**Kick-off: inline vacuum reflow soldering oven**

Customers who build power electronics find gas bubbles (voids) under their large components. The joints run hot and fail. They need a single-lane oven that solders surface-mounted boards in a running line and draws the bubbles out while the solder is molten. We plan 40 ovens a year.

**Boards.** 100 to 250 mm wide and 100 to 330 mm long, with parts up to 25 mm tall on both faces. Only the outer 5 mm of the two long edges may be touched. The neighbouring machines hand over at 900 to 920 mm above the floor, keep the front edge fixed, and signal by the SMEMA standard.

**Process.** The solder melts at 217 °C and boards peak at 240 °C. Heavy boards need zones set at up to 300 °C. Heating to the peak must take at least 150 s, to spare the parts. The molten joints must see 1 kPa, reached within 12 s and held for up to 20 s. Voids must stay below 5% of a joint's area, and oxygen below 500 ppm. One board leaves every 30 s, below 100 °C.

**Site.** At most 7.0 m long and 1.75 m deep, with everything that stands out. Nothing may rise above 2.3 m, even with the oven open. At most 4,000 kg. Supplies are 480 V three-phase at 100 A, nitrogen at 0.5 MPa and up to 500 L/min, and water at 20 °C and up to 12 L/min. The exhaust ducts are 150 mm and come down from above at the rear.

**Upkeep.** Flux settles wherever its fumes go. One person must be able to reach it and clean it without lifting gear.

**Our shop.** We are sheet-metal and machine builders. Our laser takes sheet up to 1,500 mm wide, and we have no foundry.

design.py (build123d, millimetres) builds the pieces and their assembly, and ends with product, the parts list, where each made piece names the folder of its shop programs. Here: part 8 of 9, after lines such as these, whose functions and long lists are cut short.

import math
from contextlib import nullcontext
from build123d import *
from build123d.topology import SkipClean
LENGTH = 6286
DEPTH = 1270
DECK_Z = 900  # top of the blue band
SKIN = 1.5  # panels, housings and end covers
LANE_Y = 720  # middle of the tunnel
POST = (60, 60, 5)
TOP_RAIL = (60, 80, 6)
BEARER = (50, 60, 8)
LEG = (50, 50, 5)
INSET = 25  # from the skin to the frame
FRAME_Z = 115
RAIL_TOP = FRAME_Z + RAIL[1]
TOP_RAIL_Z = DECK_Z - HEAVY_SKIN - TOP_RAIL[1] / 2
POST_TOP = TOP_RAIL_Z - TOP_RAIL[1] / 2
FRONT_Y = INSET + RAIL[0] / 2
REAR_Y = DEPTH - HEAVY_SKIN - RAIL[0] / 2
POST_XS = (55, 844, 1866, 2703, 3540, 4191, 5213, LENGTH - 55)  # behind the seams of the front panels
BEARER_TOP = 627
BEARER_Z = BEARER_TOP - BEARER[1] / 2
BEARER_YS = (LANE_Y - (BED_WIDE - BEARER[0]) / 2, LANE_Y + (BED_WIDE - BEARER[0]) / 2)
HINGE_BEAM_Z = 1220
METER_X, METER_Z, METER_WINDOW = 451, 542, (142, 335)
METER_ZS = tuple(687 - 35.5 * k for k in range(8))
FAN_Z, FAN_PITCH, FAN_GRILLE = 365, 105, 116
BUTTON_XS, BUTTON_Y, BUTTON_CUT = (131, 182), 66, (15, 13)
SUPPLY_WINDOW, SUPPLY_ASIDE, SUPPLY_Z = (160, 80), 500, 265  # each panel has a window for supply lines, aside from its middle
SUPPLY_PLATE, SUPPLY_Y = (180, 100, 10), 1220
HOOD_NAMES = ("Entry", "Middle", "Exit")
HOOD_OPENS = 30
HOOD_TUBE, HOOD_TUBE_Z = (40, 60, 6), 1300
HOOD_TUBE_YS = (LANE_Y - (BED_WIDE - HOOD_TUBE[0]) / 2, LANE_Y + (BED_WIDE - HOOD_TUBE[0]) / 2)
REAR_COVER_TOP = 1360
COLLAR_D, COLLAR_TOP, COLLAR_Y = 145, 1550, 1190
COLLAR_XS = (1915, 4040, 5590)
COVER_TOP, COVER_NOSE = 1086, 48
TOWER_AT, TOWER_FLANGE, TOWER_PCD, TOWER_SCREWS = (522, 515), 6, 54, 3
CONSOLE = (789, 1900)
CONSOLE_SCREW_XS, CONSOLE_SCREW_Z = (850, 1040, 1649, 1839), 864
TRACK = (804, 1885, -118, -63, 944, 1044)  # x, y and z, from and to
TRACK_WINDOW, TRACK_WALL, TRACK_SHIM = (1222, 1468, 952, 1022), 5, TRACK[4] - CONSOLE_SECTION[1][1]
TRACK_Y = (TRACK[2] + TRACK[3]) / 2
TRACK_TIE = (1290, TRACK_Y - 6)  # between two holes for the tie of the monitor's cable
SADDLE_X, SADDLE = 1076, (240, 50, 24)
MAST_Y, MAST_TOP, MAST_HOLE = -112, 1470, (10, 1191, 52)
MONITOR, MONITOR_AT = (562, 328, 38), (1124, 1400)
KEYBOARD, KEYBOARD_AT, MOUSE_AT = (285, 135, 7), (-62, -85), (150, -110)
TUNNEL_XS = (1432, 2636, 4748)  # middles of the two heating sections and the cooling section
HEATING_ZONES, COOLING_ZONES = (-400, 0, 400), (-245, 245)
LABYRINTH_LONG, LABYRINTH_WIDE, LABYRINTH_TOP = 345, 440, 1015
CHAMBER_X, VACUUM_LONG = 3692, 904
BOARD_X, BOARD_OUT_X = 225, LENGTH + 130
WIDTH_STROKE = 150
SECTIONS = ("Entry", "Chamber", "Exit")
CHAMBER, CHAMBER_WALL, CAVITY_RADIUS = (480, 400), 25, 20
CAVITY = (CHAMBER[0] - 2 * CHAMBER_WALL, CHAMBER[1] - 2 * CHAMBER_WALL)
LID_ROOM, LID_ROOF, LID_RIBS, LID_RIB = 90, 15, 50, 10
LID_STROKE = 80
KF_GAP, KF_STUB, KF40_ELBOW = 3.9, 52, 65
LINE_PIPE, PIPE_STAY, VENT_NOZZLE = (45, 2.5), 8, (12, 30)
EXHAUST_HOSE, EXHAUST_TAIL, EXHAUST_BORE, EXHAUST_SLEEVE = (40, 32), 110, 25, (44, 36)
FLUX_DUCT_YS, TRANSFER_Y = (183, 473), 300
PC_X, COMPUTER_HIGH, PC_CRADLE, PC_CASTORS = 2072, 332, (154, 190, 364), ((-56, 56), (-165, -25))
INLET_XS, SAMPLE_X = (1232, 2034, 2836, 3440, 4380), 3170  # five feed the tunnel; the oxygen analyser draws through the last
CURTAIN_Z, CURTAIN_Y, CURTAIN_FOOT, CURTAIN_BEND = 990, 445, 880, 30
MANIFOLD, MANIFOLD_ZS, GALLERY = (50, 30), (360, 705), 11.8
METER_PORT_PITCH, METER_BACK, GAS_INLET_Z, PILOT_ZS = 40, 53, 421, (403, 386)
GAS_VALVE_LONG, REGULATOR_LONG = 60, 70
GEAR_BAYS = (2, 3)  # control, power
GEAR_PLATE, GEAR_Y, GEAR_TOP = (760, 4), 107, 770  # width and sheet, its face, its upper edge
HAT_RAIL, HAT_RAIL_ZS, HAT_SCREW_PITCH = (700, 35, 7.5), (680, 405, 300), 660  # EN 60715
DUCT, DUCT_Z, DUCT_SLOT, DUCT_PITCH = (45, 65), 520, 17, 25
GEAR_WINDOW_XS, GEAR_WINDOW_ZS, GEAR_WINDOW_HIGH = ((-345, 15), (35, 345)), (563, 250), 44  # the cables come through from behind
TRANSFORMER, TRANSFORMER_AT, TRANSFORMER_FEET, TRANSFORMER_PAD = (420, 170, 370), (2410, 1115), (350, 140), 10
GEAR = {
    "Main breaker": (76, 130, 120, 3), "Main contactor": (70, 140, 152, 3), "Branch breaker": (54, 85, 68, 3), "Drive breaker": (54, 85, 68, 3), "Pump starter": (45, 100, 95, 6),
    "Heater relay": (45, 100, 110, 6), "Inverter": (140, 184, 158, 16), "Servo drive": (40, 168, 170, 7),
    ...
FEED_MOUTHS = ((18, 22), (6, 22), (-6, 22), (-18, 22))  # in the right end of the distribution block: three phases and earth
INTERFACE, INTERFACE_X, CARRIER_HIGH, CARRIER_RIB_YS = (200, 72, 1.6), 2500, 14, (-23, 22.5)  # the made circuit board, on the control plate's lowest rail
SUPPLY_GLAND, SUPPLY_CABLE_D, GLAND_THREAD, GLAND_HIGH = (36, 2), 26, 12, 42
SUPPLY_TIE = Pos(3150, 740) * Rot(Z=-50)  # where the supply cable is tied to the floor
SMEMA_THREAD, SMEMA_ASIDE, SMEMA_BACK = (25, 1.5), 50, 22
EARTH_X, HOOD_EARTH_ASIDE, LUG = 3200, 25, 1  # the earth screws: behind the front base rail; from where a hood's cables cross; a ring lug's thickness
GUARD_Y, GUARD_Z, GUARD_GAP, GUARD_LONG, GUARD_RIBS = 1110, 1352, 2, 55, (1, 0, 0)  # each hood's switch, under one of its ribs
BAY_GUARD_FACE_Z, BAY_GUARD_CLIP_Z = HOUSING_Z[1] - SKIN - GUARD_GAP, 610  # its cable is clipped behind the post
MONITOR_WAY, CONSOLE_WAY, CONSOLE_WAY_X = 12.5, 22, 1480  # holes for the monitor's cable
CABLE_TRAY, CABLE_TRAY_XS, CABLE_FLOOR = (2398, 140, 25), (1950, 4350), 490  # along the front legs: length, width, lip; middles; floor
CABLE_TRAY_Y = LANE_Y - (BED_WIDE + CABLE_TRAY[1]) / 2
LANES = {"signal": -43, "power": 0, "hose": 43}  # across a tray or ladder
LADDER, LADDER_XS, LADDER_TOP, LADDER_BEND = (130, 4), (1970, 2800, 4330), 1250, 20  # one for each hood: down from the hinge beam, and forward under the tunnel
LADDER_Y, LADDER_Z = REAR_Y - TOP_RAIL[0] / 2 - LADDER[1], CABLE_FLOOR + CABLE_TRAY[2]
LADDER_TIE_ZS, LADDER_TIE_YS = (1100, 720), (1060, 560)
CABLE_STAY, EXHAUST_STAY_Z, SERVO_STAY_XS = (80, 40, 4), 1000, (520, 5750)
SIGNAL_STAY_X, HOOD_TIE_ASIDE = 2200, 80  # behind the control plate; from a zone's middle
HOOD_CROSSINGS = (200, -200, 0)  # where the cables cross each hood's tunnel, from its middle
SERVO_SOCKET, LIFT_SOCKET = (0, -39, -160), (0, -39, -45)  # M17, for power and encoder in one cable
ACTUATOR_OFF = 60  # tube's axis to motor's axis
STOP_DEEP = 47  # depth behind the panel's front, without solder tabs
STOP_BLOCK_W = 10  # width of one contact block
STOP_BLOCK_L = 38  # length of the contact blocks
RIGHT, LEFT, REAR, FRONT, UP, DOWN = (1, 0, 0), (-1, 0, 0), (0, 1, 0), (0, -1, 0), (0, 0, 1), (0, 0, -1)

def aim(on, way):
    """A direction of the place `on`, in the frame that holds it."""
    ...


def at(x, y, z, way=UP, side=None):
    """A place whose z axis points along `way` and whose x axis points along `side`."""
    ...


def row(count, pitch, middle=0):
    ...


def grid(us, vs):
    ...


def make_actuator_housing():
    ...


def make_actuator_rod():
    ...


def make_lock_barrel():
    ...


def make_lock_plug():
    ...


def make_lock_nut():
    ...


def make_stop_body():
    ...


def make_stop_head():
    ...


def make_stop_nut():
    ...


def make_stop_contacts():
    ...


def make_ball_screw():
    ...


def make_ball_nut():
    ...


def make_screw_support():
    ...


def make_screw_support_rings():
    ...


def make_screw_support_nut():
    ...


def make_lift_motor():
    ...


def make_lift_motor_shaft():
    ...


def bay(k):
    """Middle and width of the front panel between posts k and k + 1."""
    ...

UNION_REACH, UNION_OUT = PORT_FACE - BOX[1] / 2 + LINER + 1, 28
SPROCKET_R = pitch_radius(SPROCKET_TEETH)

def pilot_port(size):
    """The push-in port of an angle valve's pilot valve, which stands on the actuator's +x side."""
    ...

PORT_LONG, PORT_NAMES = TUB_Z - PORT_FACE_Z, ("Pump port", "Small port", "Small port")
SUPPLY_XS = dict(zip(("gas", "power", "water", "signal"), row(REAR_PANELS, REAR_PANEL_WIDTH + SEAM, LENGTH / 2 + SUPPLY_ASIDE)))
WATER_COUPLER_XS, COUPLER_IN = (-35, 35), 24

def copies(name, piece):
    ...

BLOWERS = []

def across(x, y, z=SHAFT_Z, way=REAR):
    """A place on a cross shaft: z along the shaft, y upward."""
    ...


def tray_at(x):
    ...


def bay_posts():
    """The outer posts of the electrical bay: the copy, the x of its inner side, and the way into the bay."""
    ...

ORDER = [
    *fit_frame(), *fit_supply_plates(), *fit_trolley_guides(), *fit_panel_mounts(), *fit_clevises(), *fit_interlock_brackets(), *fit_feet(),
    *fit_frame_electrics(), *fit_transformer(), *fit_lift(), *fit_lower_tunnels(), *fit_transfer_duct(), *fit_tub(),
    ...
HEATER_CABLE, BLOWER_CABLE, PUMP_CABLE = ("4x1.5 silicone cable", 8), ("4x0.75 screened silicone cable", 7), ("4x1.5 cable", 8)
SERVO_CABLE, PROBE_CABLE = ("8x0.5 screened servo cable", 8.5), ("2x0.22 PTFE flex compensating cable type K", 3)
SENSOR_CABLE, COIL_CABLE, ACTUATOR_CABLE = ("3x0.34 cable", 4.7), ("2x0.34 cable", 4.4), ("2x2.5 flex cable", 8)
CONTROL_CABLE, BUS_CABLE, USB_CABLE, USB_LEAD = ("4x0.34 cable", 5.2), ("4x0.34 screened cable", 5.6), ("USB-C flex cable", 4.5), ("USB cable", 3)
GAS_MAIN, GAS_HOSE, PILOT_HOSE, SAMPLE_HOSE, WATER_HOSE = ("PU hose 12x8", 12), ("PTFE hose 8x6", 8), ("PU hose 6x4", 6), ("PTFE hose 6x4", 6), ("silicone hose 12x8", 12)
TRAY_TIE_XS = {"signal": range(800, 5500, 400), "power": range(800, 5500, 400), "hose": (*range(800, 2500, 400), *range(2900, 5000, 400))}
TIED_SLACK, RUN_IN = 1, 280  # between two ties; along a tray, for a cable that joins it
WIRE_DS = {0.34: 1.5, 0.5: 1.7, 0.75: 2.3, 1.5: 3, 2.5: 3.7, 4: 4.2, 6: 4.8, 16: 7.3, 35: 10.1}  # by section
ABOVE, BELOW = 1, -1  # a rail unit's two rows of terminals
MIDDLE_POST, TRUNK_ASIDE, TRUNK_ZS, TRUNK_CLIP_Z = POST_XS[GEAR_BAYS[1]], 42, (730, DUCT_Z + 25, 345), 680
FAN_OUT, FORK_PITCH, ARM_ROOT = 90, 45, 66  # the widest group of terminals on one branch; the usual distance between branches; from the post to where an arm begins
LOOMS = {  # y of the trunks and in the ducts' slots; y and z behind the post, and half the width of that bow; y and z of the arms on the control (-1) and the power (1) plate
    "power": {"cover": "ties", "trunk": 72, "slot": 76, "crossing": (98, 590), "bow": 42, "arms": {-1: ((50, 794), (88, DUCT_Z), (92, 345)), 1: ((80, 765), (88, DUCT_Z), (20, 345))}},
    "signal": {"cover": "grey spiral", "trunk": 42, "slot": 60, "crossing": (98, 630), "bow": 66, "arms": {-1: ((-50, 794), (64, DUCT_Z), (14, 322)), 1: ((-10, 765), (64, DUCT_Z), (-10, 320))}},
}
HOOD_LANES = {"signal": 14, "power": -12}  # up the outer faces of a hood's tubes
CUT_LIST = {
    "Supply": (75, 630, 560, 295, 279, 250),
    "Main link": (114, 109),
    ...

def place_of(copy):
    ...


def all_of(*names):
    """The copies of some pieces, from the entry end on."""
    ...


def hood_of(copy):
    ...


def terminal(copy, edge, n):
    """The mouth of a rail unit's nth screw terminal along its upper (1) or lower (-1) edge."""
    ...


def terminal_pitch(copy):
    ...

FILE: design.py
class Harness:
    """A tree of cables or hoses, in one lane of the trays and ladders. home: the x from which its loads are fed."""

    def __init__(self, name, lane, after, home=0):
        self.name, self.lane, self.after, self.home = name, lane, after, home
        self.ends, self.holds, self.forks, self.runs, self.joins, self.grips, self.styles = {}, {}, {}, {}, {}, {}, {}
        self.cables, self.wires = [], []

    def end(self, copy, spot, by="fitting", **more):
        """An end that leaves its copy along the z of `spot`, which lies in the piece."""
        name, mouth = f"{copy} {sum(end.get('on') == copy for end in self.ends.values()) + 1}", place_of(copy) * spot
        self.ends[name] = {"on": copy, "by": by, "at": list(mouth.position), "out": aim(mouth, UP), "row": aim(mouth, RIGHT), **more}
        return name

    def tie(self, copy, spot, **more):
        """A cable tie on the face of a copy at `spot`, with the bundle along its x."""
        name = "tie " + " ".join(f"{v:.0f}" for v in spot.position)
        self.holds[name] = {"tie": copy, **more}, spot
        return name

    def clip(self, copy, spot):
        """The same by a self-adhesive clip, on a tube that is too wide for a tie."""
        name = self.tie(copy, spot)
        self.holds[name] = {"by": "tape", "on": copy}, spot
        return name

    def grip(self, point, along, **by):
        """A hold that is no tie; without `by`, a loose breakout."""
        name = "at " + " ".join(f"{v:.0f}" for v in point)
        self.grips[name] = {**by, "at": list(point), "along": along}
        return name

    def plug(self, ref):
        """A connector of the interface board."""
        self.ends[ref] = {"board": "Interface board-1", "ref": ref, "keyed": "coding pins"}
        return ref

    def stay(self, n, aside=0):
        return self.tie(f"Cable stay-{n}", place_of(f"Cable stay-{n}") * at(-CABLE_STAY[0] / 2 - aside, 0, 0, FRONT, UP))

    def lead(self, first, *stops, **style):
        """Runs between ends and ties, past the points among them."""
        points = []
        for stop in stops:
            if isinstance(stop, str):
                self.runs.setdefault((first, stop), points)
                self.styles.setdefault((first, stop), style)
                first, points = stop, []
            else:
                points.append(list(stop))

    def cable(self, kind, first, last, cores=None):
        self.cables.append({"kind": kind[0], "d": kind[1], "from": first, "to": last, **({"cores": cores} if cores else {})})

    def wire(self, net, first, last, size, amps):
        self.wires.append([net, first, last, size, amps])

    def tray(self, x, toward):
        """The x and the hold at which a cable from x joins the trays on its way toward another x. The bundle is led on as far as home."""
        stops = {**dict.fromkeys(TRAY_TIE_XS[self.lane]), **self.forks}
        near, home = (min(stops, key=lambda stop: abs(stop - u)) for u in (x + max(-RUN_IN, min(RUN_IN, toward - x)), self.home))
        passed = [u for u in sorted(stops) if min(near, home) <= u <= max(near, home)]
        holds = {u: stops[u] or self.tie(tray_at(u), Pos(u, CABLE_TRAY_Y + LANES[self.lane], CABLE_FLOOR)) for u in passed}
        self.lead(*holds.values())
        return near, holds[near]

    def ladder_tie(self, k, z):
        return self.tie(f"Cable ladder-{k + 1}", at(LADDER_XS[k] + LANES[self.lane], LADDER_Y, z, FRONT, DOWN))

    def ladder(self, k):
        """The lower tie on a hood's ladder, led on to the trays."""
        x, low = LADDER_XS[k] + LANES[self.lane], self.ladder_tie(k, LADDER_TIE_ZS[1])
        under, (near, tie) = [self.tie(f"Cable ladder-{k + 1}", at(x, y, LADDER_Z, UP, FRONT)) for y in LADDER_TIE_YS], self.tray(x, self.home)
        self.lead(low, *under, (x + math.copysign(20, near - x), CABLE_TRAY_Y + 50, LADDER_Z + 20), tie)
        return low

    def hood_rear(self, k):
        """The ties on a hood's rear tube."""
        cross, y = TUNNEL_XS[k] + HOOD_CROSSINGS[k], HOOD_TUBE_YS[1] + HOOD_TUBE[0] / 2
        return [self.tie(f"{HOOD_NAMES[k]} hood tube-2", at(cross + u, y, HOOD_TUBE_Z + HOOD_LANES[self.lane], REAR)) for u in ((-260, -110) if k == 2 else (110,))]

    def hood(self, k, x):
        """The tie on a hood's front tube for the zone at x. The bundle hangs in a loop from the ladder to the rear tube, crosses between two blowers, and forks."""
        toward, up, (front, rear) = 1 if k < 2 else -1, HOOD_LANES[self.lane], HOOD_TUBE_YS
        zones, cross = [TUNNEL_XS[k] + u for u in (HEATING_ZONES if k < 2 else COOLING_ZONES)], TUNNEL_XS[k] + HOOD_CROSSINGS[k]
        tube, under, side = f"{HOOD_NAMES[k]} hood tube", HOOD_TUBE_Z - HOOD_TUBE[1], math.copysign(1, x - cross)
        ties = {u: self.tie(f"{tube}-1", at(u - HOOD_TIE_ASIDE * side, front - HOOD_TUBE[0] / 2, HOOD_TUBE_Z + up, FRONT)) for u in zones[::int(side)] if (u - cross) * side > 0}
        if k == 1 and side > 0:
            ties[CHAMBER_X] = self.stay(5, up / 2)
        back = self.hood_rear(k)
        self.lead(self.ladder(k), self.ladder_tie(k, LADDER_TIE_ZS[0]), (LADDER_XS[k] + LANES[self.lane] - 50 * toward, rear + 100, HOOD_TUBE_Z + up - 30), *back)
        self.lead(back[-1], (cross - (30 + up) * toward, rear - 10, under + 5), (cross - 20 * side, front, under - 5), *ties.values())
        return ties[min(ties, key=lambda u: abs(u - x))]

    def branch(self, copy, spot, by="fitting", via=(), toward=None, **more):
        """An end, led to its zone's tie in a hood, or into the trays."""
        name, k = self.end(copy, spot, by, **more), hood_of(copy)
        x = self.ends[name]["at"][0]
        self.joins[name], tie = self.tray(x, toward or self.home) if k is None else self.tray(LADDER_XS[k], self.home)
        self.lead(name, *via, tie if k is None else self.hood(k, x))
        return name

    def window(self, x, n):
        """The points at which a bundle from x passes the nearest of the plates' upper (0) or lower (1) windows."""
        spans = [(bay(k)[0] + x0 + 14, bay(k)[0] + x1 - 14) for k in GEAR_BAYS for x0, x1 in GEAR_WINDOW_XS]
        x = min((max(x0, min(x1, x)) for x0, x1 in spans), key=lambda u: abs(u - x))
        return [(x, y, GEAR_WINDOW_ZS[n]) for y in (GEAR_Y, GEAR_Y + 40)]

    def in_bay(self, copy, spot, by, window, load, **more):
        """An end on a unit of the electrical bay, led through a window of its plate and toward its load."""
        x = (place_of(copy) * spot).position.X
        over_lip = [(x + RUN_IN / 4, CABLE_TRAY_Y - 110, LADDER_Z + 15)] if window and load else []
        return self.branch(copy, spot, by, self.window(x, window) + over_lip, self.joins.get(load), **more)

    def terminals(self, copy, first, count, window=0, load=None, **more):
        """Some of the screw terminals along a rail unit's lower edge."""
        return self.in_bay(copy, terminal(copy, BELOW, first + (count - 1) / 2), "ferrule", window, load, pitch=terminal_pitch(copy), **more)

    def front_socket(self, copy, by, load=None, **more):
        return self.in_bay(copy, at(0, 0, GEAR[copy.rsplit("-", 1)[0]][2]), by, 0, load, keyed="label", **more)

    def way(self, first, last, before=None):
        """The ends and ties that a cable passes."""
        if first == last:
            return [last]
        onward = (self.way(stop, last, first) for run in self.runs if first in run for stop in run if stop not in (first, before))
        return next(([first, *rest] for rest in onward if rest), [])

    def straight(self, first, last):
        """The length of a run between two ties that stand in line; 0 for any other."""
        if first not in self.holds or last not in self.holds:
            return 0
        x, y, z = (self.holds[first][1].inverse() * self.holds[last][1]).position
        return round(abs(x)) + TIED_SLACK if math.hypot(y, z) < 1 else 0

    def listed(self):
        lengths, holds, runs = iter(CUT_LIST.get(self.name, ())), dict(self.grips), []
        ways = [(cable["d"], self.way(cable["from"], cable["to"])) for cable in self.cables]
        ways += [(WIRE_DS[float(size.split()[0])], self.way(first.split(".")[0], last.split(".")[0])) for _, first, last, size, _ in self.wires]
        bundles = {run: [d for d, way in ways if set(run) <= set(way)] for run in self.runs}
        for name, (by, spot) in self.holds.items():
            across = max(sum(sizes) if len(sizes) < 3 else 1.2 * math.hypot(*sizes) for run, sizes in bundles.items() if name in run)
            holds[name] = {**by, "at": list((spot * Pos(0, 0, across / 2 + 0.5)).position), "along": aim(spot, RIGHT)}
        for (a, b), points in self.runs.items():
            cover = {"cover": "ties"} if len(bundles[a, b]) > 1 else {}
            runs.append({"via": [a, self.straight(a, b) or next(lengths, 0), *points, b], **(self.styles[a, b] or cover)})
        return {"name": self.name, "after": self.after, "ends": self.ends, "holds": holds, "runs": runs, "cables": self.cables, "wires": self.wires}


class Loom(Harness):
    """Single wires between the units on the two plates. On each plate a trunk stands by the middle post, with an arm over the upper row, one in the duct and one under the middle row."""

    def __init__(self, name, lane):
        super().__init__(name, lane, "@switchgear plate-2")
        self.sizes, self.arms, self.taken, self.blocks, self.detours = LOOMS[lane], {}, {}, {}, {}

    def pins(self, copy, edge, count, numbers=None):
        """Takes terminals of a unit: those of these numbers, or the next free ones."""
        if copy in self.ends:
            return [f"{copy}.{n}" for n in numbers or range(1, count + 1)]
        taken = self.taken.get((copy, edge), 0)
        numbers = numbers or range(taken + 1, taken + count + 1)
        self.taken[copy, edge], pins = max(numbers), []
        for n in numbers:
            name = f"{copy} {'upper' if edge == ABOVE else 'lower'} {1 + int((n - 1) * terminal_pitch(copy) / FAN_OUT)}"
            self.blocks.setdefault((name, copy, edge), set()).add(n)
            pins.append(f"{name}.{n}")
        return pins

    def link(self, nets, size, amps, *stops):
        """Wires for some nets, looped from stop to stop in twin ferrules. A stop: a unit and its edge, or an end and None; then perhaps its terminals' numbers."""
        pins = [self.pins(copy, edge, len(nets), numbers) for copy, edge, *numbers in stops]
        for firsts, lasts in zip(pins, pins[1:]):
            for net, first, last in zip(nets, firsts, lasts):
                self.wire(net, first, last, f"{size} mm2 {wire_colour(net, self.lane)}", 0 if net == "PE" else amps)

    def tap(self, end, point, *detour):
        """Enters an end whose wires leave it at a point with the arm that is nearest."""
        self.detours[end] = detour
        side = 1 if point[0] > MIDDLE_POST else -1
        level = min(range(3), key=lambda n: abs(self.sizes["arms"][side][n][1] - point[2]))
        self.arms.setdefault((side, level), []).append((end, point))

    def slot(self, side, point):
        """Where wires from a point pass the wall of a duct."""
        middle = bay(GEAR_BAYS[side > 0])[0]
        return middle + DUCT_PITCH * round((point[0] - middle) / DUCT_PITCH), self.sizes["slot"], DUCT_Z + math.copysign(DUCT[0] / 2, point[2] - DUCT_Z)

    def trunk(self, side, z):
        return self.grip((MIDDLE_POST + side * TRUNK_ASIDE, self.sizes["trunk"], z), UP)

    def arm(self, side, level, taps):
        (y, z), root, groups, forks = self.sizes["arms"][side][level], MIDDLE_POST + side * ARM_ROOT, {}, []
        for end, point in taps:
            slot = [self.slot(side, point)] if level == 1 else []
            x = (slot or [point])[0][0] - side * FORK_PITCH / 2
            groups.setdefault(next((u for u in groups if abs(u - x) < 0.8 * FORK_PITCH), x), []).append([end, *self.detours[end], *slot])
        first, *_, last = [*groups] * 2
        to_trunk = [(root, y, z)] * (side * (first - root) > FORK_PITCH) + [self.trunk(side, TRUNK_ZS[level])]
        for x, branches in groups.items():
            if x == last and len(branches) == 1:
                self.lead(*branches[0], (x, y, z), *(forks[-1:] or to_trunk), dressed=True)
            else:
                forks.append(self.grip((x, y, z), RIGHT))
                for branch in branches:
                    self.lead(*branch, forks[-1], dressed=True)
        if forks:
            self.lead(forks[0], *to_trunk, dressed=True)
            self.lead(*forks, dressed=True, **({"in": f"Wire duct-{1 + (side > 0)}"} if level == 1 else {"cover": self.sizes["cover"]}))

    def lay(self):
        for (name, copy, edge), numbers in self.blocks.items():
            mouth = place_of(copy) * terminal(copy, edge, (min(numbers) + max(numbers)) / 2)
            pins = {str(n): list((place_of(copy) * terminal(copy, edge, n)).position) for n in sorted(numbers)}
            self.ends[name] = {"on": copy, "by": "ferrule", "at": list(mouth.position), "out": aim(mouth, UP), "row": RIGHT, "pins": pins, "after": copy}
            self.tap(name, tuple((mouth * Pos(0, 0, 20)).position))
        for (side, level), taps in self.arms.items():
            self.arm(side, level, sorted(taps, key=lambda entry: side * entry[1][0]))
        for side in (-1, 1):
            x, post = MIDDLE_POST + side * TRUNK_ASIDE, f"Post-{POST_XS.index(MIDDLE_POST) + 1}"
            stops = {hold["at"][2]: name for name, hold in self.grips.items() if hold["at"][0] == x and hold["along"] == UP}
            stops[TRUNK_CLIP_Z] = self.clip(post, at(MIDDLE_POST + side * POST[0] / 2, self.sizes["trunk"], TRUNK_CLIP_Z, (side, 0, 0), UP))
            self.lead(*[stops[z] for z in sorted(stops)], dressed=True, cover=self.sizes["cover"])
        return self.listed()

    def cross(self, *middle):
        """Joins the two trunks behind the post."""
        (y, z), wide = self.sizes["crossing"], self.sizes["bow"]
        left, right = ([(MIDDLE_POST + side * wide, self.sizes["trunk"] + 20, z), (MIDDLE_POST + side * 25, y, z)][:2 - len(middle)] for side in (-1, 1))
        self.lead(self.trunk(-1, z), *left, *middle, *right[::-1], self.trunk(1, z), dressed=True)


def wire_colour(net, lane):
    return {"PE": "green-yellow", "N": "blue 600 V", "0V": "white"}.get(net, "black 600 V" if lane == "power" else "blue")


def phases(net):
    return [f"{net} L{n}" for n in (1, 2, 3)]


def three_phase(net, amps):
    return [[f"{net} {phase}", str(n), str(n), colour, amps] for n, (phase, colour) in enumerate(zip("UVW", ("brown", "black", "grey")), 1)] + [["PE", "4", "4", "green-yellow", 0]]


def power_harness():
    h, drives = Harness("Power", "power", "@exit hood", bay(GEAR_BAYS[1])[0] + RUN_IN / 2), bay(GEAR_BAYS[0])[0] + RUN_IN / 2
    servos = [(f"Gear servo-{n}", SERVO_SOCKET, via) for n, via in enumerate(([h.stay(2)], [], [], [h.stay(3)]), 1)] + [("Lift motor-1", LIFT_SOCKET, [])]
    for n, (copy, socket, via) in enumerate(servos, 1):
        motor = h.branch(copy, at(*socket, FRONT), "M17 8", via, drives, keyed="label")
        pairs = [[f"M{n} {net}", str(pin), str(pin), colour, 0.3] for pin, (net, colour) in enumerate((("data+", "white"), ("data-", "blue"), ("brake+", "red"), ("brake-", "violet")), 5)]
        h.cable(SERVO_CABLE, h.front_socket(f"Servo drive-{n}", "M17 8", motor), motor, three_phase(f"M{n}", 2.8) + pairs)
    for n, copy in enumerate(sorted(all_of("Heater"), key=lambda copy: hood_of(copy) == 1) + all_of("Tub heater"), 1):
        heater = h.branch(copy, at(0, 0, 42), "screw", pitch=3)
        h.cable(HEATER_CABLE, h.terminals(f"Heater relay-{n}", 1, 4, n == 14, heater), heater, three_phase(f"E{n}", 5.4 if n < 14 else 1.5))
    motors, flux = {}, []
    for copy in all_of("Blower motor"):
        box = at(0, -92, 125, FRONT)
        x, y, z = (place_of(copy) * box).position
        if y < 0:  # a flux trolley is drawn forward on its cable, and then unplugged
            flux.append(h.branch(copy, at(-35, -71, 125, LEFT), "M12 power 4", [(x, FLUX_DUCT_YS[0], LADDER_Z + 45)], x + RUN_IN))
        else:
            motors[copy] = h.branch(copy, box, "screw", [(x, HOOD_TUBE_YS[0], z - 35 if z > DECK_Z else LADDER_Z + 25)], drives, pitch=3)
    entry, middle, cooling, lower = ([motors[copy] for copy in motors if hood_of(copy) == k] for k in (0, 1, 2, None))
    for inverter, chains in enumerate(((entry[::-1], middle, cooling[:1], cooling[1:]), (flux[:1], flux[1:], lower[4:], lower[3::-1])), 1):
        for n, chain in enumerate(chains):
            source = h.terminals(f"Inverter-{inverter}", 4 * n + 1, 4, load=chain[0], after=f"Inverter-{inverter}")
            for k, (a, b) in enumerate(zip([source] + chain, chain)):
                h.cable(BLOWER_CABLE, a, b, three_phase(f"U{inverter}", 0.5 * (len(chain) - k)))
    pump = h.branch("Vacuum pump-1", at(150, 69, 250, REAR), "screw", [(5560, CABLE_TRAY_Y, LADDER_Z)], pitch=3)
    h.cable(PUMP_CABLE, h.terminals("Pump starter-1", 1, 4, 1, pump), pump, three_phase("M6", 4.8))
    earths = h.terminals("Power terminals-1", 18, len(HOOD_NAMES), 1, "Heater-1 1")
    for k, copy in enumerate(all_of("Hood earth screw")):
        lug = h.end(copy, at(0, 0, -LUG, REAR, UP), "ring M6")
        h.lead(lug, h.hood_rear(k)[-1])
        h.wire("PE", f"{earths}.{k + 1}", f"{lug}.1", "4 mm2 green-yellow flex", 0)
    return h.listed()


FIELD = []  # the nets on the signal terminals, from the left


def field_block(h, *loads):
    """Lands cables on the next signal terminals. A load: its cable, amps, end and {pin: net}."""
    first = len(FIELD)
    block = h.terminals("Signal terminals-1", first + 1, sum(len(nets) for *_, nets in loads), window=1)
    for kind, amps, end, nets in loads:
        colours = {1: "brown", 2: "white" if len(nets) > 2 else "blue", 3: "blue", 4: "black"}
        h.cable(kind, block, end, [[net, str(len(FIELD) - first + n), str(pin), colours[pin], amps] for n, (pin, net) in enumerate(nets.items(), 1)])
        FIELD.extend(nets.values())


def numbered(*nets):
    return dict(enumerate(nets, 1))


def lay_probes(h):
    probes, couple = [h.branch(copy, at(0, 0, 30), "lead", pitch=1.5) for copy in all_of("Thermocouple")], ((1, "+", "green"), (2, "-", "white"))
    for module in (1, 2):
        inputs = h.front_socket(f"Probe module-{module}", "pluggable 3.81 16", after=f"Probe module-{module}")
        for k, probe in enumerate(probes[8 * module - 8:8 * module]):
            h.cable(PROBE_CABLE, inputs, probe, [[f"B{8 * module + k - 7}{pole}", str(2 * k + pin), str(pin), colour, 0] for pin, pole, colour in couple])
    h.cable(PROBE_CABLE, h.front_socket("Overheat limiter-1", "pluggable 3.81 2"), probes[11], [[f"limit{pole}", str(pin), str(pin + 2), colour, 0] for pin, pole, colour in couple])


def lay_chamber_sensors(h):
    sensors, loads = {
        "lid down": ("Lift sensor-1", at(0, 0, 28)), "lid up": ("Lift sensor-2", at(0, 0, 28)),
        "board in": ("Board eye-1", at(0, 0, -80, DOWN)), "board out": ("Board eye-2", at(0, 0, -80, DOWN)), "pressure": ("Vacuum gauge-1", at(0, 0, 89)),
    }, []
    for net, (copy, socket) in sensors.items():
        x = min(place_of(copy).position.X, POST_XS[4] - 120) if net != "board out" else POST_XS[5] - 250
        end = h.branch(copy, socket, "M12 4", [(x, BEARER_YS[0], LADDER_Z + 25)], keyed="label", after="@lift" if "Lift" in copy else h.after)
        loads.append((SENSOR_CABLE, 0.05, end, {1: "+24V", 3: "0V", 4: net}))
    field_block(h, *loads)


def lay_coils(h):
    coils = {
        "nitrogen": h.branch("Gas valve-1", at(GAS_VALVE_LONG / 2, -18, 45, FRONT), "M8 3"),
        "vent": h.branch("Vent valve-1", Pos(0, 0, -25) * pilot_port(16), "M8 3", [(POST_XS[4] - 100, BEARER_YS[0], LADDER_Z + 25)]),
        "evacuate": h.branch("Vacuum valve-1", Rot(Z=90) * Pos(0, 0, -25) * pilot_port(40), "M8 3", [(POST_XS[5] - 350, BEARER_YS[0], LADDER_Z + 15)]),
    }
    for n, k in enumerate(GEAR_BAYS, 1):
        coils[f"fan {n}"] = h.branch(f"Bay fan frame-{n}", at(FAN_PITCH / 2, -40, 38), "Micro-Fit 2", [(bay(k)[0] + 95, y, GEAR_WINDOW_ZS[1]) for y in (0, GEAR_Y + 40)])
    field_block(h, *[(COIL_CABLE, 0.35, end, numbered(net, "0V")) for net, end in coils.items()])


def lay_hood_controls(h):
    jacks, guards = [], []
    for k, n in enumerate((1, 2, 3)):
        jack, guard = h.end(f"Actuator housing-{n}", at(-0.9 * ACTUATOR_OFF, 0, 9, DOWN), "lead", pitch=3), h.end(f"Guard switch-{n}", at(0, 0, -GUARD_LONG, DOWN), "lead", pitch=1.5)
        x, u = (h.ends[end]["at"][0] for end in (jack, guard))
        h.lead(jack, (x + math.copysign(30, LADDER_XS[k] - x), LADDER_Y - 12, TOP_RAIL_Z - TOP_RAIL[1] / 2), h.ladder(k))
        h.lead(guard, h.clip("Hinge beam-1", at(u + math.copysign(70, LADDER_XS[k] - u + 100), REAR_Y - TOP_RAIL[0] / 2, HINGE_BEAM_Z - 15, FRONT, DOWN)), h.ladder(k))
        jacks.append((ACTUATOR_CABLE, 9, jack, numbered(f"M{n}A", f"M{n}B")))
        guards.append((CONTROL_CABLE, 0.05, guard, numbered("+24V", f"guard {n}a", "0V", f"guard {n}b")))
    field_block(h, *jacks)
    field_block(h, *guards)

def lay_end_covers(h):
    for n, (title, inward) in enumerate((("Entry", 1), ("Exit", -1)), 1):
        def x(u):
            return LENGTH / 2 + inward * (u - LENGTH / 2)

        fitted = {"after": f"@{title.lower()} cover"}
        mount = h.grip((x(370), 330, COVER_TOP - SKIN - 6), RIGHT, by="glue", on=f"{title} cover-1", **fitted)
        pins = {str(k): list((place_of(f"Stop contacts-{n}") * Pos(*c, -STOP_DEEP)).position) for k, c in enumerate(grid(row(2, STOP_BLOCK_W), row(2, STOP_BLOCK_L - 10)), 1)}
        stop = h.end(f"Stop contacts-{n}", at(0, 0, -STOP_DEEP, DOWN), "ferrule", pins=pins)
        tower, eye = h.end(f"{title} tower pole-1", at(0, 0, 0, DOWN), "screw", pitch=2, after=f"{title} tower pole-1"), h.end(f"Board sensor-{n}", at(0, 0, 25), "lead", pitch=1.5)
        h.lead(stop, mount)
        h.lead(eye, (x(170), 520, COVER_TOP - 30), mount)
        drop = h.clip("Bearer-1", at(x(640), BEARER_YS[0] - BEARER[0] / 2, BEARER_Z, FRONT, DOWN))
        h.lead(mount, (x(530), 330, DECK_Z), drop, h.tray(x(640), h.home)[1])
        h.lead(tower, (x(TOWER_AT[0]), 440, LABYRINTH_TOP + 25), (x(540), 380, DECK_Z), drop)
        chain = [f"stop {channel}{k}" for channel in "ab" for k in (n, n + 1)]
        lamps, seen = numbered("red", "amber", "0V", "green"), numbered("+24V", f"board at {title.lower()}", "0V")
        field_block(h, (CONTROL_CABLE, 0.05, stop, numbered(*chain)), (CONTROL_CABLE, 0.1, tower, lamps), (SENSOR_CABLE, 0.05, eye, seen))


METER_NETS, METER_IN, METER_OUT = ("+24V", "meter A", "0V", "meter B"), at(0, 4, -45, DOWN), at(0, -4, -45, DOWN)


def lay_buttons(h):
    rail, loads = [h.clip("Front top rail-1", at(x, BUTTON_Y + 5, POST_TOP, DOWN)) for x in (290, 620)], []
    h.lead(*rail, h.tray(0, h.home)[1])
    for copy, nets in {"Hood button body-1": ("+24V", "raise", "0V"), "Hood button body-2": ("+24V", "lower", "0V"), "Start button-1": ("start a", "start b")}.items():
        button = h.end(copy, at(0, 0, -26, DOWN), "solder", pitch=3, after="Entry band-1")
        x, y, z = h.ends[button]["at"]
        h.lead(button, *[(x, y, POST_TOP - 10)] * (z > POST_TOP), rail[0])
        loads.append((SENSOR_CABLE if len(nets) > 2 else COIL_CABLE, 0.05, button, numbered(*nets)))
    meters = h.end("Flow meter-1", METER_IN, "JST XH 4", keyed="all alike, on one bus")
    h.lead(meters, rail[1])
    field_block(h, *loads, (BUS_CABLE, 0.4, meters, numbered(*METER_NETS)))


def lay_handshakes(h):
    upstream = [h.clip("Rear base rail-1", Pos(1700, REAR_Y - 15, RAIL_TOP)), (1790, 1130, 350), (1900, 1150, LADDER_Z + 40)]
    upstream.append(h.tie("Cable ladder-1", at(LADDER_XS[0] + LANES[h.lane], LADDER_TIE_YS[0], LADDER_Z, UP, FRONT)))
    downstream = [h.clip("Rear base rail-1", Pos(5650, REAR_Y - 15, RAIL_TOP)), h.clip("Cross member-7", Pos(POST_XS[6], 850, RAIL_TOP))]
    downstream += [(5080, 500, 330), (5010, 440, LADDER_Z + 30), h.tray(5100, h.home)[1]]
    for n, (way, via) in enumerate((("UPSTREAM", upstream), ("DOWNSTREAM", downstream)), 1):
        socket, plug = h.end(f"Handshake socket-{n}", at(0, 0, -SMEMA_BACK, DOWN), "solder", pitch=3), h.plug(f"J{n + 5}")
        h.lead(socket, *via)
        h.lead(plug, *h.window(INTERFACE_X + 30 + 26 * n, 1), h.tray(INTERFACE_X + 200 * n - 200, h.home if n == 1 else LENGTH)[1])
        pins = (2, 1, 3, 4) if n == 1 else (4, 3, 1, 2)  # SMEMA: 1 and 2 machine ready, 3 and 4 board available
        nets = zip((f"{way}_COM", f"{way}_NO", f"{way}_SENSE", "GND"), pins, ("brown", "white", "blue", "black"))
        h.cable(CONTROL_CABLE, plug, socket, [[net, str(k), str(pin), colour, 0.01] for k, (net, pin, colour) in enumerate(nets, 1)])


def lay_bay_interlocks(h):
    guards = []
    for n, (post, x, side) in enumerate(bay_posts(), len(HOOD_NAMES) + 1):
        back, z = FRONT_Y + POST[1] / 2, BAY_GUARD_CLIP_Z
        via = [(x + 14 * side, FRONT_Y - 15, z + 90), (x, back + 10, z + 55), h.clip(post, at(x - 20 * side, back, z, REAR, DOWN))]
        guard = h.branch(f"Guard switch-{n}", at(0, 0, -GUARD_LONG, DOWN), "lead", via, pitch=1.5)
        guards.append((CONTROL_CABLE, 0.05, guard, numbered("+24V", f"guard {n}a", "0V", f"guard {n}b")))
    field_block(h, *guards)


def signal_harness():
    h = Harness("Signals", "signal", "@exit hood", SIGNAL_STAY_X)
    h.forks[SIGNAL_STAY_X] = h.stay(4)
    for lay in (lay_probes, lay_chamber_sensors, lay_coils, lay_hood_controls, lay_end_covers, lay_buttons, lay_handshakes, lay_bay_interlocks):
        lay(h)
    return h.listed()


def meter_link(n, upper, lower):
    h = Harness(f"Meter link {n}", "signal", "Oxygen readout-1")
    a, b = (h.end(copy, socket, "JST XH 4", keyed="all alike, on one bus") for copy, socket in ((upper, METER_OUT), (lower, METER_IN)))
    h.lead(a, b, cover="twisted")
    for pin, (net, colour) in enumerate(zip(METER_NETS, ("brown", "white", "blue", "black")), 1):
        h.wire(net, f"{a}.{pin}", f"{b}.{pin}", f"0.34 mm2 {colour}", 0.4)
    return h.listed()


def meter_bus():
    meters = all_of("Flow meter", "Oxygen readout")
    return [meter_link(n, *pair) for n, pair in enumerate(zip(meters, meters[1:]), 1)]


def heavy_end(h, copy, edge, *numbers):
    pins = {str(k): list((place_of(copy) * terminal(copy, edge, n)).position) for k, n in enumerate(numbers, 1)}
    return h.end(copy, terminal(copy, edge, sum(numbers) / len(numbers)), "ferrule", pins=pins, after=copy)


def feed_end(h, mouths):
    y, z = (sum(sizes) / len(mouths) for sizes in zip(*mouths))
    return h.end("Power terminals-1", at(GEAR["Power terminals"][0] / 2, y, z, RIGHT, FRONT), "ferrule", pitch=FEED_MOUTHS[0][0] - FEED_MOUTHS[1][0], after="Power terminals-1")


def heavy_wires(h, net, first, last, size, amps):
    for n, name in enumerate(phases(net), 1):
        h.wire(name, f"{first}.{n}", f"{last}.{n}", f"{size} mm2 black 600 V", amps)


def supply_cable():
    h, x = Harness("Supply", "power", "@switchgear plate-2"), place_of("Main breaker-1").position.X
    h.ends["works"] = {"by": "open", "at": [SUPPLY_XS["power"], DEPTH + 40, SUPPLY_Z], "out": FRONT}
    h.ends["strip"] = {"by": "strip", "at": [x, 280, GEAR_WINDOW_ZS[1]], "along": FRONT}
    gland = h.grip((SUPPLY_XS["power"], SUPPLY_Y + (GLAND_HIGH - GLAND_THREAD) / 2, SUPPLY_Z), FRONT, by="Supply gland-1")
    breaker, block = heavy_end(h, "Main breaker-1", BELOW, 1, 2, 3), feed_end(h, FEED_MOUTHS[3:])
    lugs = [h.end("Main earth screw-1", at(0, 0, -n * LUG, way, UP), "ring M8") for n, way in ((2, RIGHT), (1, LEFT))]
    h.lead("works", gland, h.tie("Middle floor plate-1", SUPPLY_TIE * Pos(0, 0, FRAME_Z)), "strip")
    h.lead("strip", (x, GEAR_Y, GEAR_WINDOW_ZS[1]), breaker, dressed=True)
    h.lead("strip", lugs[0], dressed=True)
    h.lead(lugs[1], (EARTH_X - 60, GEAR_Y + 25, RAIL_TOP), h.window(EARTH_X - 90, 1)[0], block)
    cores = zip(phases("supply") + ["PE"], ("brown", "black", "grey", "green-yellow"), (84, 84, 84, 0))
    h.cable(("4x35 cable", SUPPLY_CABLE_D), "works", "strip", [[net, str(n), str(n), colour, amps] for n, (net, colour, amps) in enumerate(cores, 1)])
    heavy_wires(h, "supply", "strip", breaker, 35, 84)
    h.wire("PE", "strip.4", f"{lugs[0]}.1", "35 mm2 green-yellow", 0)
    h.wire("PE", f"{lugs[1]}.1", f"{block}.1", "16 mm2 green-yellow", 0)
    return h.listed()


def main_links():
    upper, lower = (Harness(name, "power", "@switchgear plate-2") for name in ("Main link", "Heater feed"))
    ends = [heavy_end(upper, copy, ABOVE, 1, 2, 3) for copy in ("Main breaker-1", "Main contactor-1", "Branch breaker-6")]
    upper.lead(*ends, dressed=True)
    heavy_wires(upper, "main", *ends[:2], 35, 84)
    heavy_wires(upper, "main", *ends[1:], 4, 12)
    ends = heavy_end(lower, "Main contactor-1", BELOW, 1, 2, 3), feed_end(lower, FEED_MOUTHS[:3])
    lower.lead(*ends, dressed=True, cover="ties")
    heavy_wires(lower, "heat", *ends, 35, 72)
    return upper.listed(), lower.listed()


def mains_loom():
    h, servos, inverters = Loom("Mains loom", "power"), all_of("Servo drive")[::-1], all_of("Inverter")[::-1]
    for n, relays in enumerate(((14, 1), (2, 3, 4), (5, 6, 7), (8, 9, 10), (11, 12, 13)), 1):
        amps, stops = 5.4 * len(relays), [(f"Heater relay-{k}", ABOVE) for k in relays]
        h.link(phases("heat"), 6, amps, ("Power terminals-1", ABOVE, n, n + 5, n + 10), (f"Branch breaker-{n}", BELOW))
        h.link(phases(f"branch {n}"), 6, amps, (f"Branch breaker-{n}", ABOVE), *stops)
    transformer = h.end("Transformer-1", at(0, -20, TRANSFORMER[2] - 10, FRONT), "ferrule", pitch=12)
    fork = h.grip((MIDDLE_POST, h.sizes["crossing"][0] + 25, h.sizes["crossing"][1]), RIGHT)
    h.lead(transformer, h.clip("Bearer-1", at(MIDDLE_POST - 80, BEARER_YS[0], BEARER_TOP - BEARER[1], DOWN, FRONT)), fork, cover="conduit 20")
    h.cross(fork)
    h.link(phases("primary"), 4, 12, ("Branch breaker-6", BELOW), (transformer, None, 1, 2, 3))
    h.link(phases("secondary"), 4, 14, (transformer, None, 4, 5, 6), ("Drive breaker-2", BELOW), ("Drive breaker-1", BELOW))
    h.link(phases("drives"), 2.5, 12, ("Drive breaker-1", ABOVE), *[(copy, ABOVE) for copy in inverters])
    h.link(["drives L1"], 2.5, 5, (inverters[-1], ABOVE, 1), *[(copy, ABOVE) for copy in servos])
    h.link(["N"], 2.5, 5, (transformer, None, 7), *[(copy, ABOVE) for copy in servos])
    h.link(phases("pump"), 2.5, 6.5, ("Drive breaker-2", ABOVE), ("Power supply-1", ABOVE), ("Pump starter-1", ABOVE))
    h.link(["PE"], 4, 0, ("Power terminals-1", ABOVE, 16), (transformer, None, 8))
    h.link(["PE"], 6, 0, ("Power terminals-1", ABOVE, 17), *[(f"Heater relay-{n}", ABOVE) for n in (14, *range(1, 14))])
    h.link(["PE"], 2.5, 0, ("Power terminals-1", ABOVE, 18), ("Pump starter-1", ABOVE), ("Power supply-1", ABOVE), *[(copy, ABOVE, 4) for copy in inverters], *[(copy, ABOVE) for copy in servos])
    return h.lay()


def control_loom():
    h, drives, relays = Loom("Control loom", "signal"), all_of("Servo drive", "Inverter")[::-1], [f"Heater relay-{n}" for n in range(1, 15)]
    supply, battery, controller, outputs, safety, limiter = (f"{name}-1" for name in ("Power supply", "Backup battery", "Controller", "Signal module", "Safety relay", "Overheat limiter"))
    modules = [(copy, ABOVE) for copy in (outputs, "Probe module-1", "Probe module-2")]

    def field(*nets):
        return ("Signal terminals-1", ABOVE, *[FIELD.index(net) + 1 for net in nets])

    def own_end(name, *points):
        h.tap(name, *points)
        return name

    board = {ref: own_end(h.plug(ref), (INTERFACE_X + x, FRONT_Y, HAT_RAIL_ZS[-1] + 28)) for ref, x in (("J1", -89), ("J2", -54), ("J3", -16), ("J4", 22), ("J5", 69))}
    computer = own_end(h.end("Computer-1", at(30, 60, COMPUTER_HIGH), "pluggable 5.08 4"), (PC_X + 100, 0, 345), (PC_X + 50, -39, 440), (PC_X + 95, -39, 440), (PC_X + 105, -20, 350))
    coil = h.end("Main contactor-1", at(0, 20, GEAR["Main contactor"][2]), "ferrule", pitch=12)
    x, y, z = h.ends[coil]["at"]
    h.tap(coil, (x - 120, y, z + 50), (x - 25, y - 30, z + 10), (x - 60, y, z + 30))
    h.cross()
    h.link(["VIN", "0V>GND"], 2.5, 9, (supply, BELOW), (board["J1"], None))
    h.link(["+24V battery", "0V"], 1.5, 6, (supply, BELOW), (battery, BELOW))
    h.link(["+24V computer", "0V"], 1.5, 5, (battery, BELOW), (computer, None))
    h.link(["+24V", "0V"], 0.75, 1, (supply, BELOW), field("+24V", "0V"))
    h.link(["+24V control", "0V"], 0.75, 3, (supply, BELOW), (limiter, ABOVE), (safety, ABOVE), *modules[::-1], (controller, ABOVE))
    h.link(["bus A", "bus B"], 0.5, 0.05, (controller, ABOVE), *modules, *[(copy, ABOVE, *((13, 14) if "Inverter" in copy else (4, 5))) for copy in drives])  # twisted together
    h.link(["start a", "start b"], 0.5, 0.05, field("start a", "start b"), (computer, None, 3, 4))
    for k, ref in enumerate(("J2", "J3", "J4"), 1):
        h.link([f"M{k}A", f"M{k}B"], 2.5, 9, (board[ref], None), field(f"M{k}A", f"M{k}B"))
    nets = ["lid down", "lid up", "board in", "board out", "pressure", "board at entry", "board at exit", "raise", "lower", "fan 1", "fan 2", "red", "amber", "green", "meter A", "meter B"]
    h.link(nets, 0.5, 0.25, (controller, BELOW), field(*nets))
    for net in ("red", "amber", "green", "stop a2", "stop b2"):
        h.link([net], 0.5, 0.1, field(net), ("Signal terminals-1", ABOVE, len(FIELD) - FIELD[::-1].index(net)))
    h.link(["OFFERED", "WANTED"], 0.5, 0.01, (controller, BELOW), (board["J5"], None, 8, 10))
    h.link(["nitrogen", "vent", "evacuate"], 0.5, 0.35, (outputs, BELOW), field("nitrogen", "vent", "evacuate"))
    h.link([f"HOOD{n}_{way}" for n in (1, 2, 3) for way in ("UP", "DOWN")] + ["READY", "AVAILABLE"], 0.5, 0.02, (outputs, BELOW), (board["J5"], None, *range(1, 8), 9))
    for n, copy in enumerate(relays, 1):
        h.link([f"zone {n}"], 0.5, 0.02, (outputs, ABOVE), (copy, ABOVE, 5))
    h.link(["pump on"], 0.5, 0.1, (outputs, BELOW), ("Pump starter-1", ABOVE, 5))
    nets = ["stop a1", "stop a3", "stop b1", "stop b3"] + [f"guard {n}{channel}" for n in (1, 2, 3) for channel in "ab"]
    h.link(nets, 0.5, 0.05, (safety, BELOW), field(*nets))
    h.link(["outputs live"], 0.75, 2, (safety, ABOVE), (outputs, BELOW), (controller, BELOW))
    h.link(["servos free"], 0.5, 0.1, (safety, ABOVE), *[(copy, ABOVE, 6) for copy in drives if "Servo" in copy])  # from the guard circuit, like the next
    h.link(["hoods shut"], 0.5, 0.6, (limiter, ABOVE), (safety, ABOVE), *[(copy, ABOVE, 15) for copy in drives if "Inverter" in copy])
    nets = [f"guard {n}{channel}" for n in (4, 5) for channel in "ab"]
    h.link(nets, 0.5, 0.05, (safety, ABOVE), field(*nets))
    h.link(["heat allowed"], 0.5, 0.5, (limiter, ABOVE), (controller, ABOVE))
    h.link(["heat on"], 0.5, 0.5, (controller, ABOVE), (coil, None, 1))
    h.link(["0V"], 0.5, 0.2, (supply, BELOW), *[(copy, ABOVE, 16 if "Inverter" in copy else 7) for copy in drives])
    h.link(["0V"], 0.75, 1, (supply, BELOW), (coil, None, 2), ("Pump starter-1", ABOVE, 6), *[(copy, ABOVE, 6) for copy in relays[-1:] + relays[:-1]])
    return h.lay()


def single_cable(name, kind, after, first, last, *via):
    """first, last: a copy, its socket and the plug."""
    h = Harness(name, "signal", after)
    ends = h.end(*first), h.end(*last)
    h.lead(ends[0], *[stop(h) if callable(stop) else stop for stop in via], ends[1])
    h.cable(kind, *ends)
    return h.listed()


def console_cables():
    """Keyboard and mouse go to the monitor's hub. Its cable passes the mast and the saddle, rolls in a U in the track, and goes through the top rail to the computer."""
    hole, way, floor = (SADDLE_X + MAST_HOLE[0], MAST_Y, MAST_HOLE[1]), sum(CONSOLE) / 2, TRACK[4] + TRACK_WALL

    def hub(x, by):
        return "Monitor case-1", at(x, -0.31 * MONITOR[1], 12, FRONT), by

    keyboard = single_cable(
        "Keyboard lead", USB_LEAD, "Keyboard-1", ("Keyboard-1", at(-40, KEYBOARD[1] / 2, 2.5, (0, 0.6, 0.8)), "lead"), hub(0, "USB-A"),
        (hole[0] - 60, MAST_Y - 15, hole[2] - 25), (hole[0] + 10, MAST_Y - 15, hole[2]),
    )
    mouse = single_cable("Mouse lead", USB_LEAD, "Keyboard-1", ("Mouse-1", at(0, 55, 7, (0, 0.8, 0.6)), "lead"), hub(25, "USB-A"), (hole[0] + 50, MAST_Y - 30, hole[2] - 30))
    screen = single_cable(
        "Monitor cable", USB_CABLE, "Keyboard-1", hub(-30, "USB-C"), ("Computer-1", at(-40, 60, COMPUTER_HIGH), "USB-C"),
        (hole[0], MAST_Y - 10, hole[2] + 30), (hole[0], MAST_Y + 12, hole[2] - 20), (SADDLE_X, TRACK_Y, TRACK[5] + 40), (SADDLE_X, TRACK_Y, TRACK[5] - 15),
        (SADDLE_X - 100, TRACK_Y - 12, floor + 50), (SADDLE_X, TRACK_Y - 14, floor + 4),
        lambda h: h.tie("Monitor track-1", Pos(*TRACK_TIE, floor), after="Monitor track-1"),
        (way, TRACK_Y, floor - 5), (CONSOLE_WAY_X - 30, -60, CONSOLE_SCREW_Z + 20), (CONSOLE_WAY_X, -10, CONSOLE_SCREW_Z), (CONSOLE_WAY_X, 95, CONSOLE_SCREW_Z),
        lambda h: h.clip("Front top rail-1", at(POST_XS[2] - 120, INSET + TOP_RAIL[0], POST_TOP + 15, REAR)),
        (POST_XS[2] - 30, 93, POST_TOP - 15), (POST_XS[2] + 30, 93, POST_TOP - 90),
        lambda h: h.clip("Post-3", at(POST_XS[2] + POST[0] / 2, FRONT_Y, 560, RIGHT, DOWN)),
    )
    network = single_cable("Network cable", ("Cat6 cable", 5), "Computer-1", ("Computer-1", at(0, -40, COMPUTER_HIGH), "RJ45"), ("Controller-1", at(-45, 15, GEAR["Controller"][2]), "RJ45"))
    return keyboard, mouse, screen, network


def manifold_port(z):
    return at(0, -MANIFOLD[1] / 2, z - GAS_INLET_Z, FRONT)


METER_PORTS, COUPLER_PORT = [at(x, 0, -METER_BACK, DOWN) for x in row(2, METER_PORT_PITCH)], at(0, 0, -COUPLER_IN, DOWN)


def single_hose(name, kind, first, last, *via, after="Oxygen readout-1"):
    """first, last: a copy and its port. via: points, and ties as a copy and a place."""
    h = Harness(name, "hose", after)
    ends = h.end(*first), h.end(*last)
    h.lead(ends[0], *[h.tie(*stop) if len(stop) == 2 else stop for stop in via], ends[1])
    h.cable(kind, *ends)
    return h.listed()


def gas_feeds():
    leg = f"Leg-{len(POST_XS) + 2}", at(POST_XS[1] + LEG[0] / 2, BEARER_YS[1], 400, RIGHT, UP)
    main = single_hose("Nitrogen main", GAS_MAIN, ("Supply coupler-1", COUPLER_PORT), ("Gas regulator-1", at(REGULATOR_LONG, 0, 0, RIGHT)), leg, (800, 800, 500), (720, 500, 430))
    return [main] + [single_hose(f"Meter feed {n}", GAS_HOSE, ("Gas manifold-1", manifold_port(z)), (f"Flow meter-{n}", METER_PORTS[0])) for n, z in enumerate(METER_ZS, 1)]


def gas_harness():
    h, over = Harness("Nitrogen lines", "hose", "Oxygen readout-1", METER_X), (BEARER_YS[0], LADDER_Z + 15)
    inlets = [h.branch(copy, at(0, 0, 0, DOWN), after="@cooling tunnel") for copy in all_of("Gas inlet")]
    sample = inlets.pop(sorted(INLET_XS + (SAMPLE_X,)).index(SAMPLE_X))
    curtains = [h.branch(copy, at(0, CURTAIN_Y - LANE_Y, CURTAIN_FOOT - CURTAIN_Z, DOWN)) for copy in all_of("Curtain lance")]
    vent = h.branch("Vent nozzle-1", at(0, 0, VENT_NOZZLE[1]), via=[(POST_XS[4] - 140, *over)])
    for n, end in enumerate([curtains[0], *inlets[:-1], vent, inlets[-1], curtains[1]], 1):
        h.cable(GAS_HOSE, h.branch(f"Flow meter-{n}", METER_PORTS[1]), end)
    h.cable(SAMPLE_HOSE, sample, h.branch("Oxygen readout-1", METER_PORTS[1]))
    for z, copy, port, x in zip(PILOT_ZS, ("Vent valve-1", "Vacuum valve-1"), (pilot_port(16), Rot(Z=90) * pilot_port(40)), (POST_XS[4] - 160, POST_XS[5] - 400)):
        h.cable(PILOT_HOSE, h.branch("Gas manifold-1", manifold_port(z), via=[(560, 290, z + 60)]), h.branch(copy, port, via=[(x, *over)]))
    return h.listed()


def water_harnesses():
    h, port, (front, rear) = Harness("Cooling water", "hose", "@exit hood"), at(0, 0, UNION_OUT), HOOD_TUBE_YS
    middle, under, low = TUNNEL_XS[2], HOOD_TUBE_Z - HOOD_TUBE[1] / 2, h.ladder_tie(2, LADDER_TIE_ZS[1])
    both, loop = h.tie("Exit hood tube-1", at(middle, front, under, DOWN)), h.tie("Exit hood tube-2", at(middle - 140, rear, under, DOWN))
    h.lead(both, (middle + 140, front + 150, under - 60), (middle + 40, rear - 110, under - 70), loop, h.ladder_tie(2, LADDER_TIE_ZS[0]), low)
    for coupler, union in ((2, 1), (3, 4)):
        ends = h.end(f"Supply coupler-{coupler}", COUPLER_PORT), h.end(f"Water union-{union}", port)
        h.lead(low, (SUPPLY_XS["water"] + 15 * coupler - 20, 1120, 480), ends[0])
        h.lead(ends[1], both)
        h.cable(WATER_HOSE, *ends)
    return h.listed(), single_hose("Cooler link", WATER_HOSE, ("Water union-2", port), ("Water union-3", port), (middle, 280, 985), after="@exit hood")


def exhaust_hose():
    h, x = Harness("Pump exhaust", "hose", "Oxygen readout-1"), COLLAR_XS[2]
    pump = h.end("Exhaust elbow-1", at(EXHAUST_TAIL, 0, KF40_ELBOW, RIGHT))
    h.ends["collar"] = {"by": "open", "at": [x + 20, COLLAR_Y - 10, REAR_COVER_TOP - 15], "out": DOWN}
    h.lead(pump, (x + 130, BEARER_YS[1], BEARER_TOP + 30), h.stay(1), "collar")
    h.cable(("wire-wound PVC hose 40x32", EXHAUST_HOSE[0]), pump, "collar")
    return h.listed()


HARNESSES = [
    supply_cable(), *main_links(), mains_loom(), power_harness(), signal_harness(), control_loom(), *meter_bus(), *console_cables(),
    *gas_feeds(), gas_harness(), *water_harnesses(), exhaust_hose(),
]


def carry(x, seconds):
    turn = math.degrees((x - BOARD_X) / SPROCKET_R)
    fans = [name for name, *_ in BLOWERS] + ["bay fan 1", "bay fan 2"]
    return {"move": {"board": x - BOARD_X, **{f"{section.lower()} conveyor": turn for section in SECTIONS}, **dict.fromkeys(fans, turn / 2)}, "seconds": seconds}


HOODS = [f"{title.lower()} hood" for title in HOOD_NAMES]
SHOW = [
    {"move": {**dict.fromkeys(HOODS, HOOD_OPENS), "chamber lid": LID_STROKE}, "seconds": 1.2},
    carry(CHAMBER_X, 1.5),
    {"move": {"chamber lid": 0}, "seconds": 0.6},
    {"move": {"chamber lid": LID_STROKE}, "seconds": 0.6},
    carry(BOARD_OUT_X, 1.2),
    {"move": {"entry width": WIDTH_STROKE}, "seconds": 0.6},
    {"move": {**dict.fromkeys(HOODS, 0), "chamber lid": 0}, "seconds": 0.9},
]


def spot_in(copy, z=0):
    return list((place_of(copy) * Pos(0, 0, z)).position)


def flange_mate(copy, size):
    return [copy, f"KF{size} flange", spot_in(copy), aim(place_of(copy), DOWN)]


AIR_PRESSURE = 0.1  # N/mm2
SPEC = {
    "size": [LENGTH, None, None],
    "grams": 3300000,
    "volts": 480,
    "watts": 67000,  # while it heats up; 10 to 12 kW when settled
    "range_c": [20, 350],  # of the heating zones; the aluminium chamber is held at 250 at most
    "mbar": 10,
    "bar": 5,  # nitrogen supply
    "rpm": 2800,  # blowers
    "vacuum": all_of("Chamber tub", "Chamber lid", "Pump port", "Small port", "Line flange", "Long line pipe", "Short line pipe", "Filter foot", "Filter shell", "Filter flange", "Filter lid"),
    "mates": [flange_mate(copy, 40) for copy in all_of("Pump port", "Line flange")] + [flange_mate(copy, 16) for copy in all_of("Small port", "Vent nozzle")],
    "hot": dict.fromkeys(all_of("Heater", "Tub heater"), 450),
    "flows": [
        {"of": "air", "bar": 1, "in": spot_in("Pump port-1", PORT_LONG), "out": spot_in("Pump elbow-1", 10), "bore": 15},
        {"of": "water", "bar": 3, "in": spot_in("Water union-1", UNION_OUT - 2), "out": spot_in("Water union-2", UNION_OUT - 2), "bore": 7},
        {"of": "nitrogen", "bar": 0.01, "in": spot_in("Flux duct-1", 280), "out": spot_in("Flux duct-2", 280)},
    ],
    "loads": [
        {"on": "Chamber lid-1", "newtons": round(AIR_PRESSURE * (CAVITY[0] + CHAMBER_WALL) * (CAVITY[1] + CHAMBER_WALL)), "way": DOWN, "at": spot_in("Chamber lid-1", LID_ROOM + LID_ROOF + LID_RIBS)},
        {"in": "Gas manifold-1", "bar": 5},
        {"on": "Keyboard tray-1", "newtons": 100, "way": DOWN, "at": spot_in("Keyboard-1")},
    ],
}


if __name__ == "__main__":
    assembly = Compound(children=[
        *copies("Actuator housing", make_actuator_housing()),  # Actuator housing
        *copies("Actuator rod", make_actuator_rod()),  # Actuator rod
        *copies("Lock barrel", make_lock_barrel()),  # Lock barrel
        *copies("Lock plug", make_lock_plug()),  # Lock plug
        *copies("Lock nut", make_lock_nut()),  # Lock nut
        *copies("Stop body", make_stop_body()),  # Stop body
        *copies("Stop head", make_stop_head()),  # Stop head
        *copies("Stop nut", make_stop_nut()),  # Stop nut
        *copies("Stop contacts", make_stop_contacts()),  # Stop contacts
        *copies("Ball screw", make_ball_screw()),  # Ball screw
        *copies("Ball nut", make_ball_nut()),  # Ball nut
        *copies("Screw support", make_screw_support()),  # Screw support
        *copies("Screw support rings", make_screw_support_rings()),  # Screw support rings
        *copies("Screw support nut", make_screw_support_nut()),  # Screw support nut
        *copies("Lift motor", make_lift_motor()),  # Lift motor
        *copies("Lift motor shaft", make_lift_motor_shaft()),  # Lift motor shaft
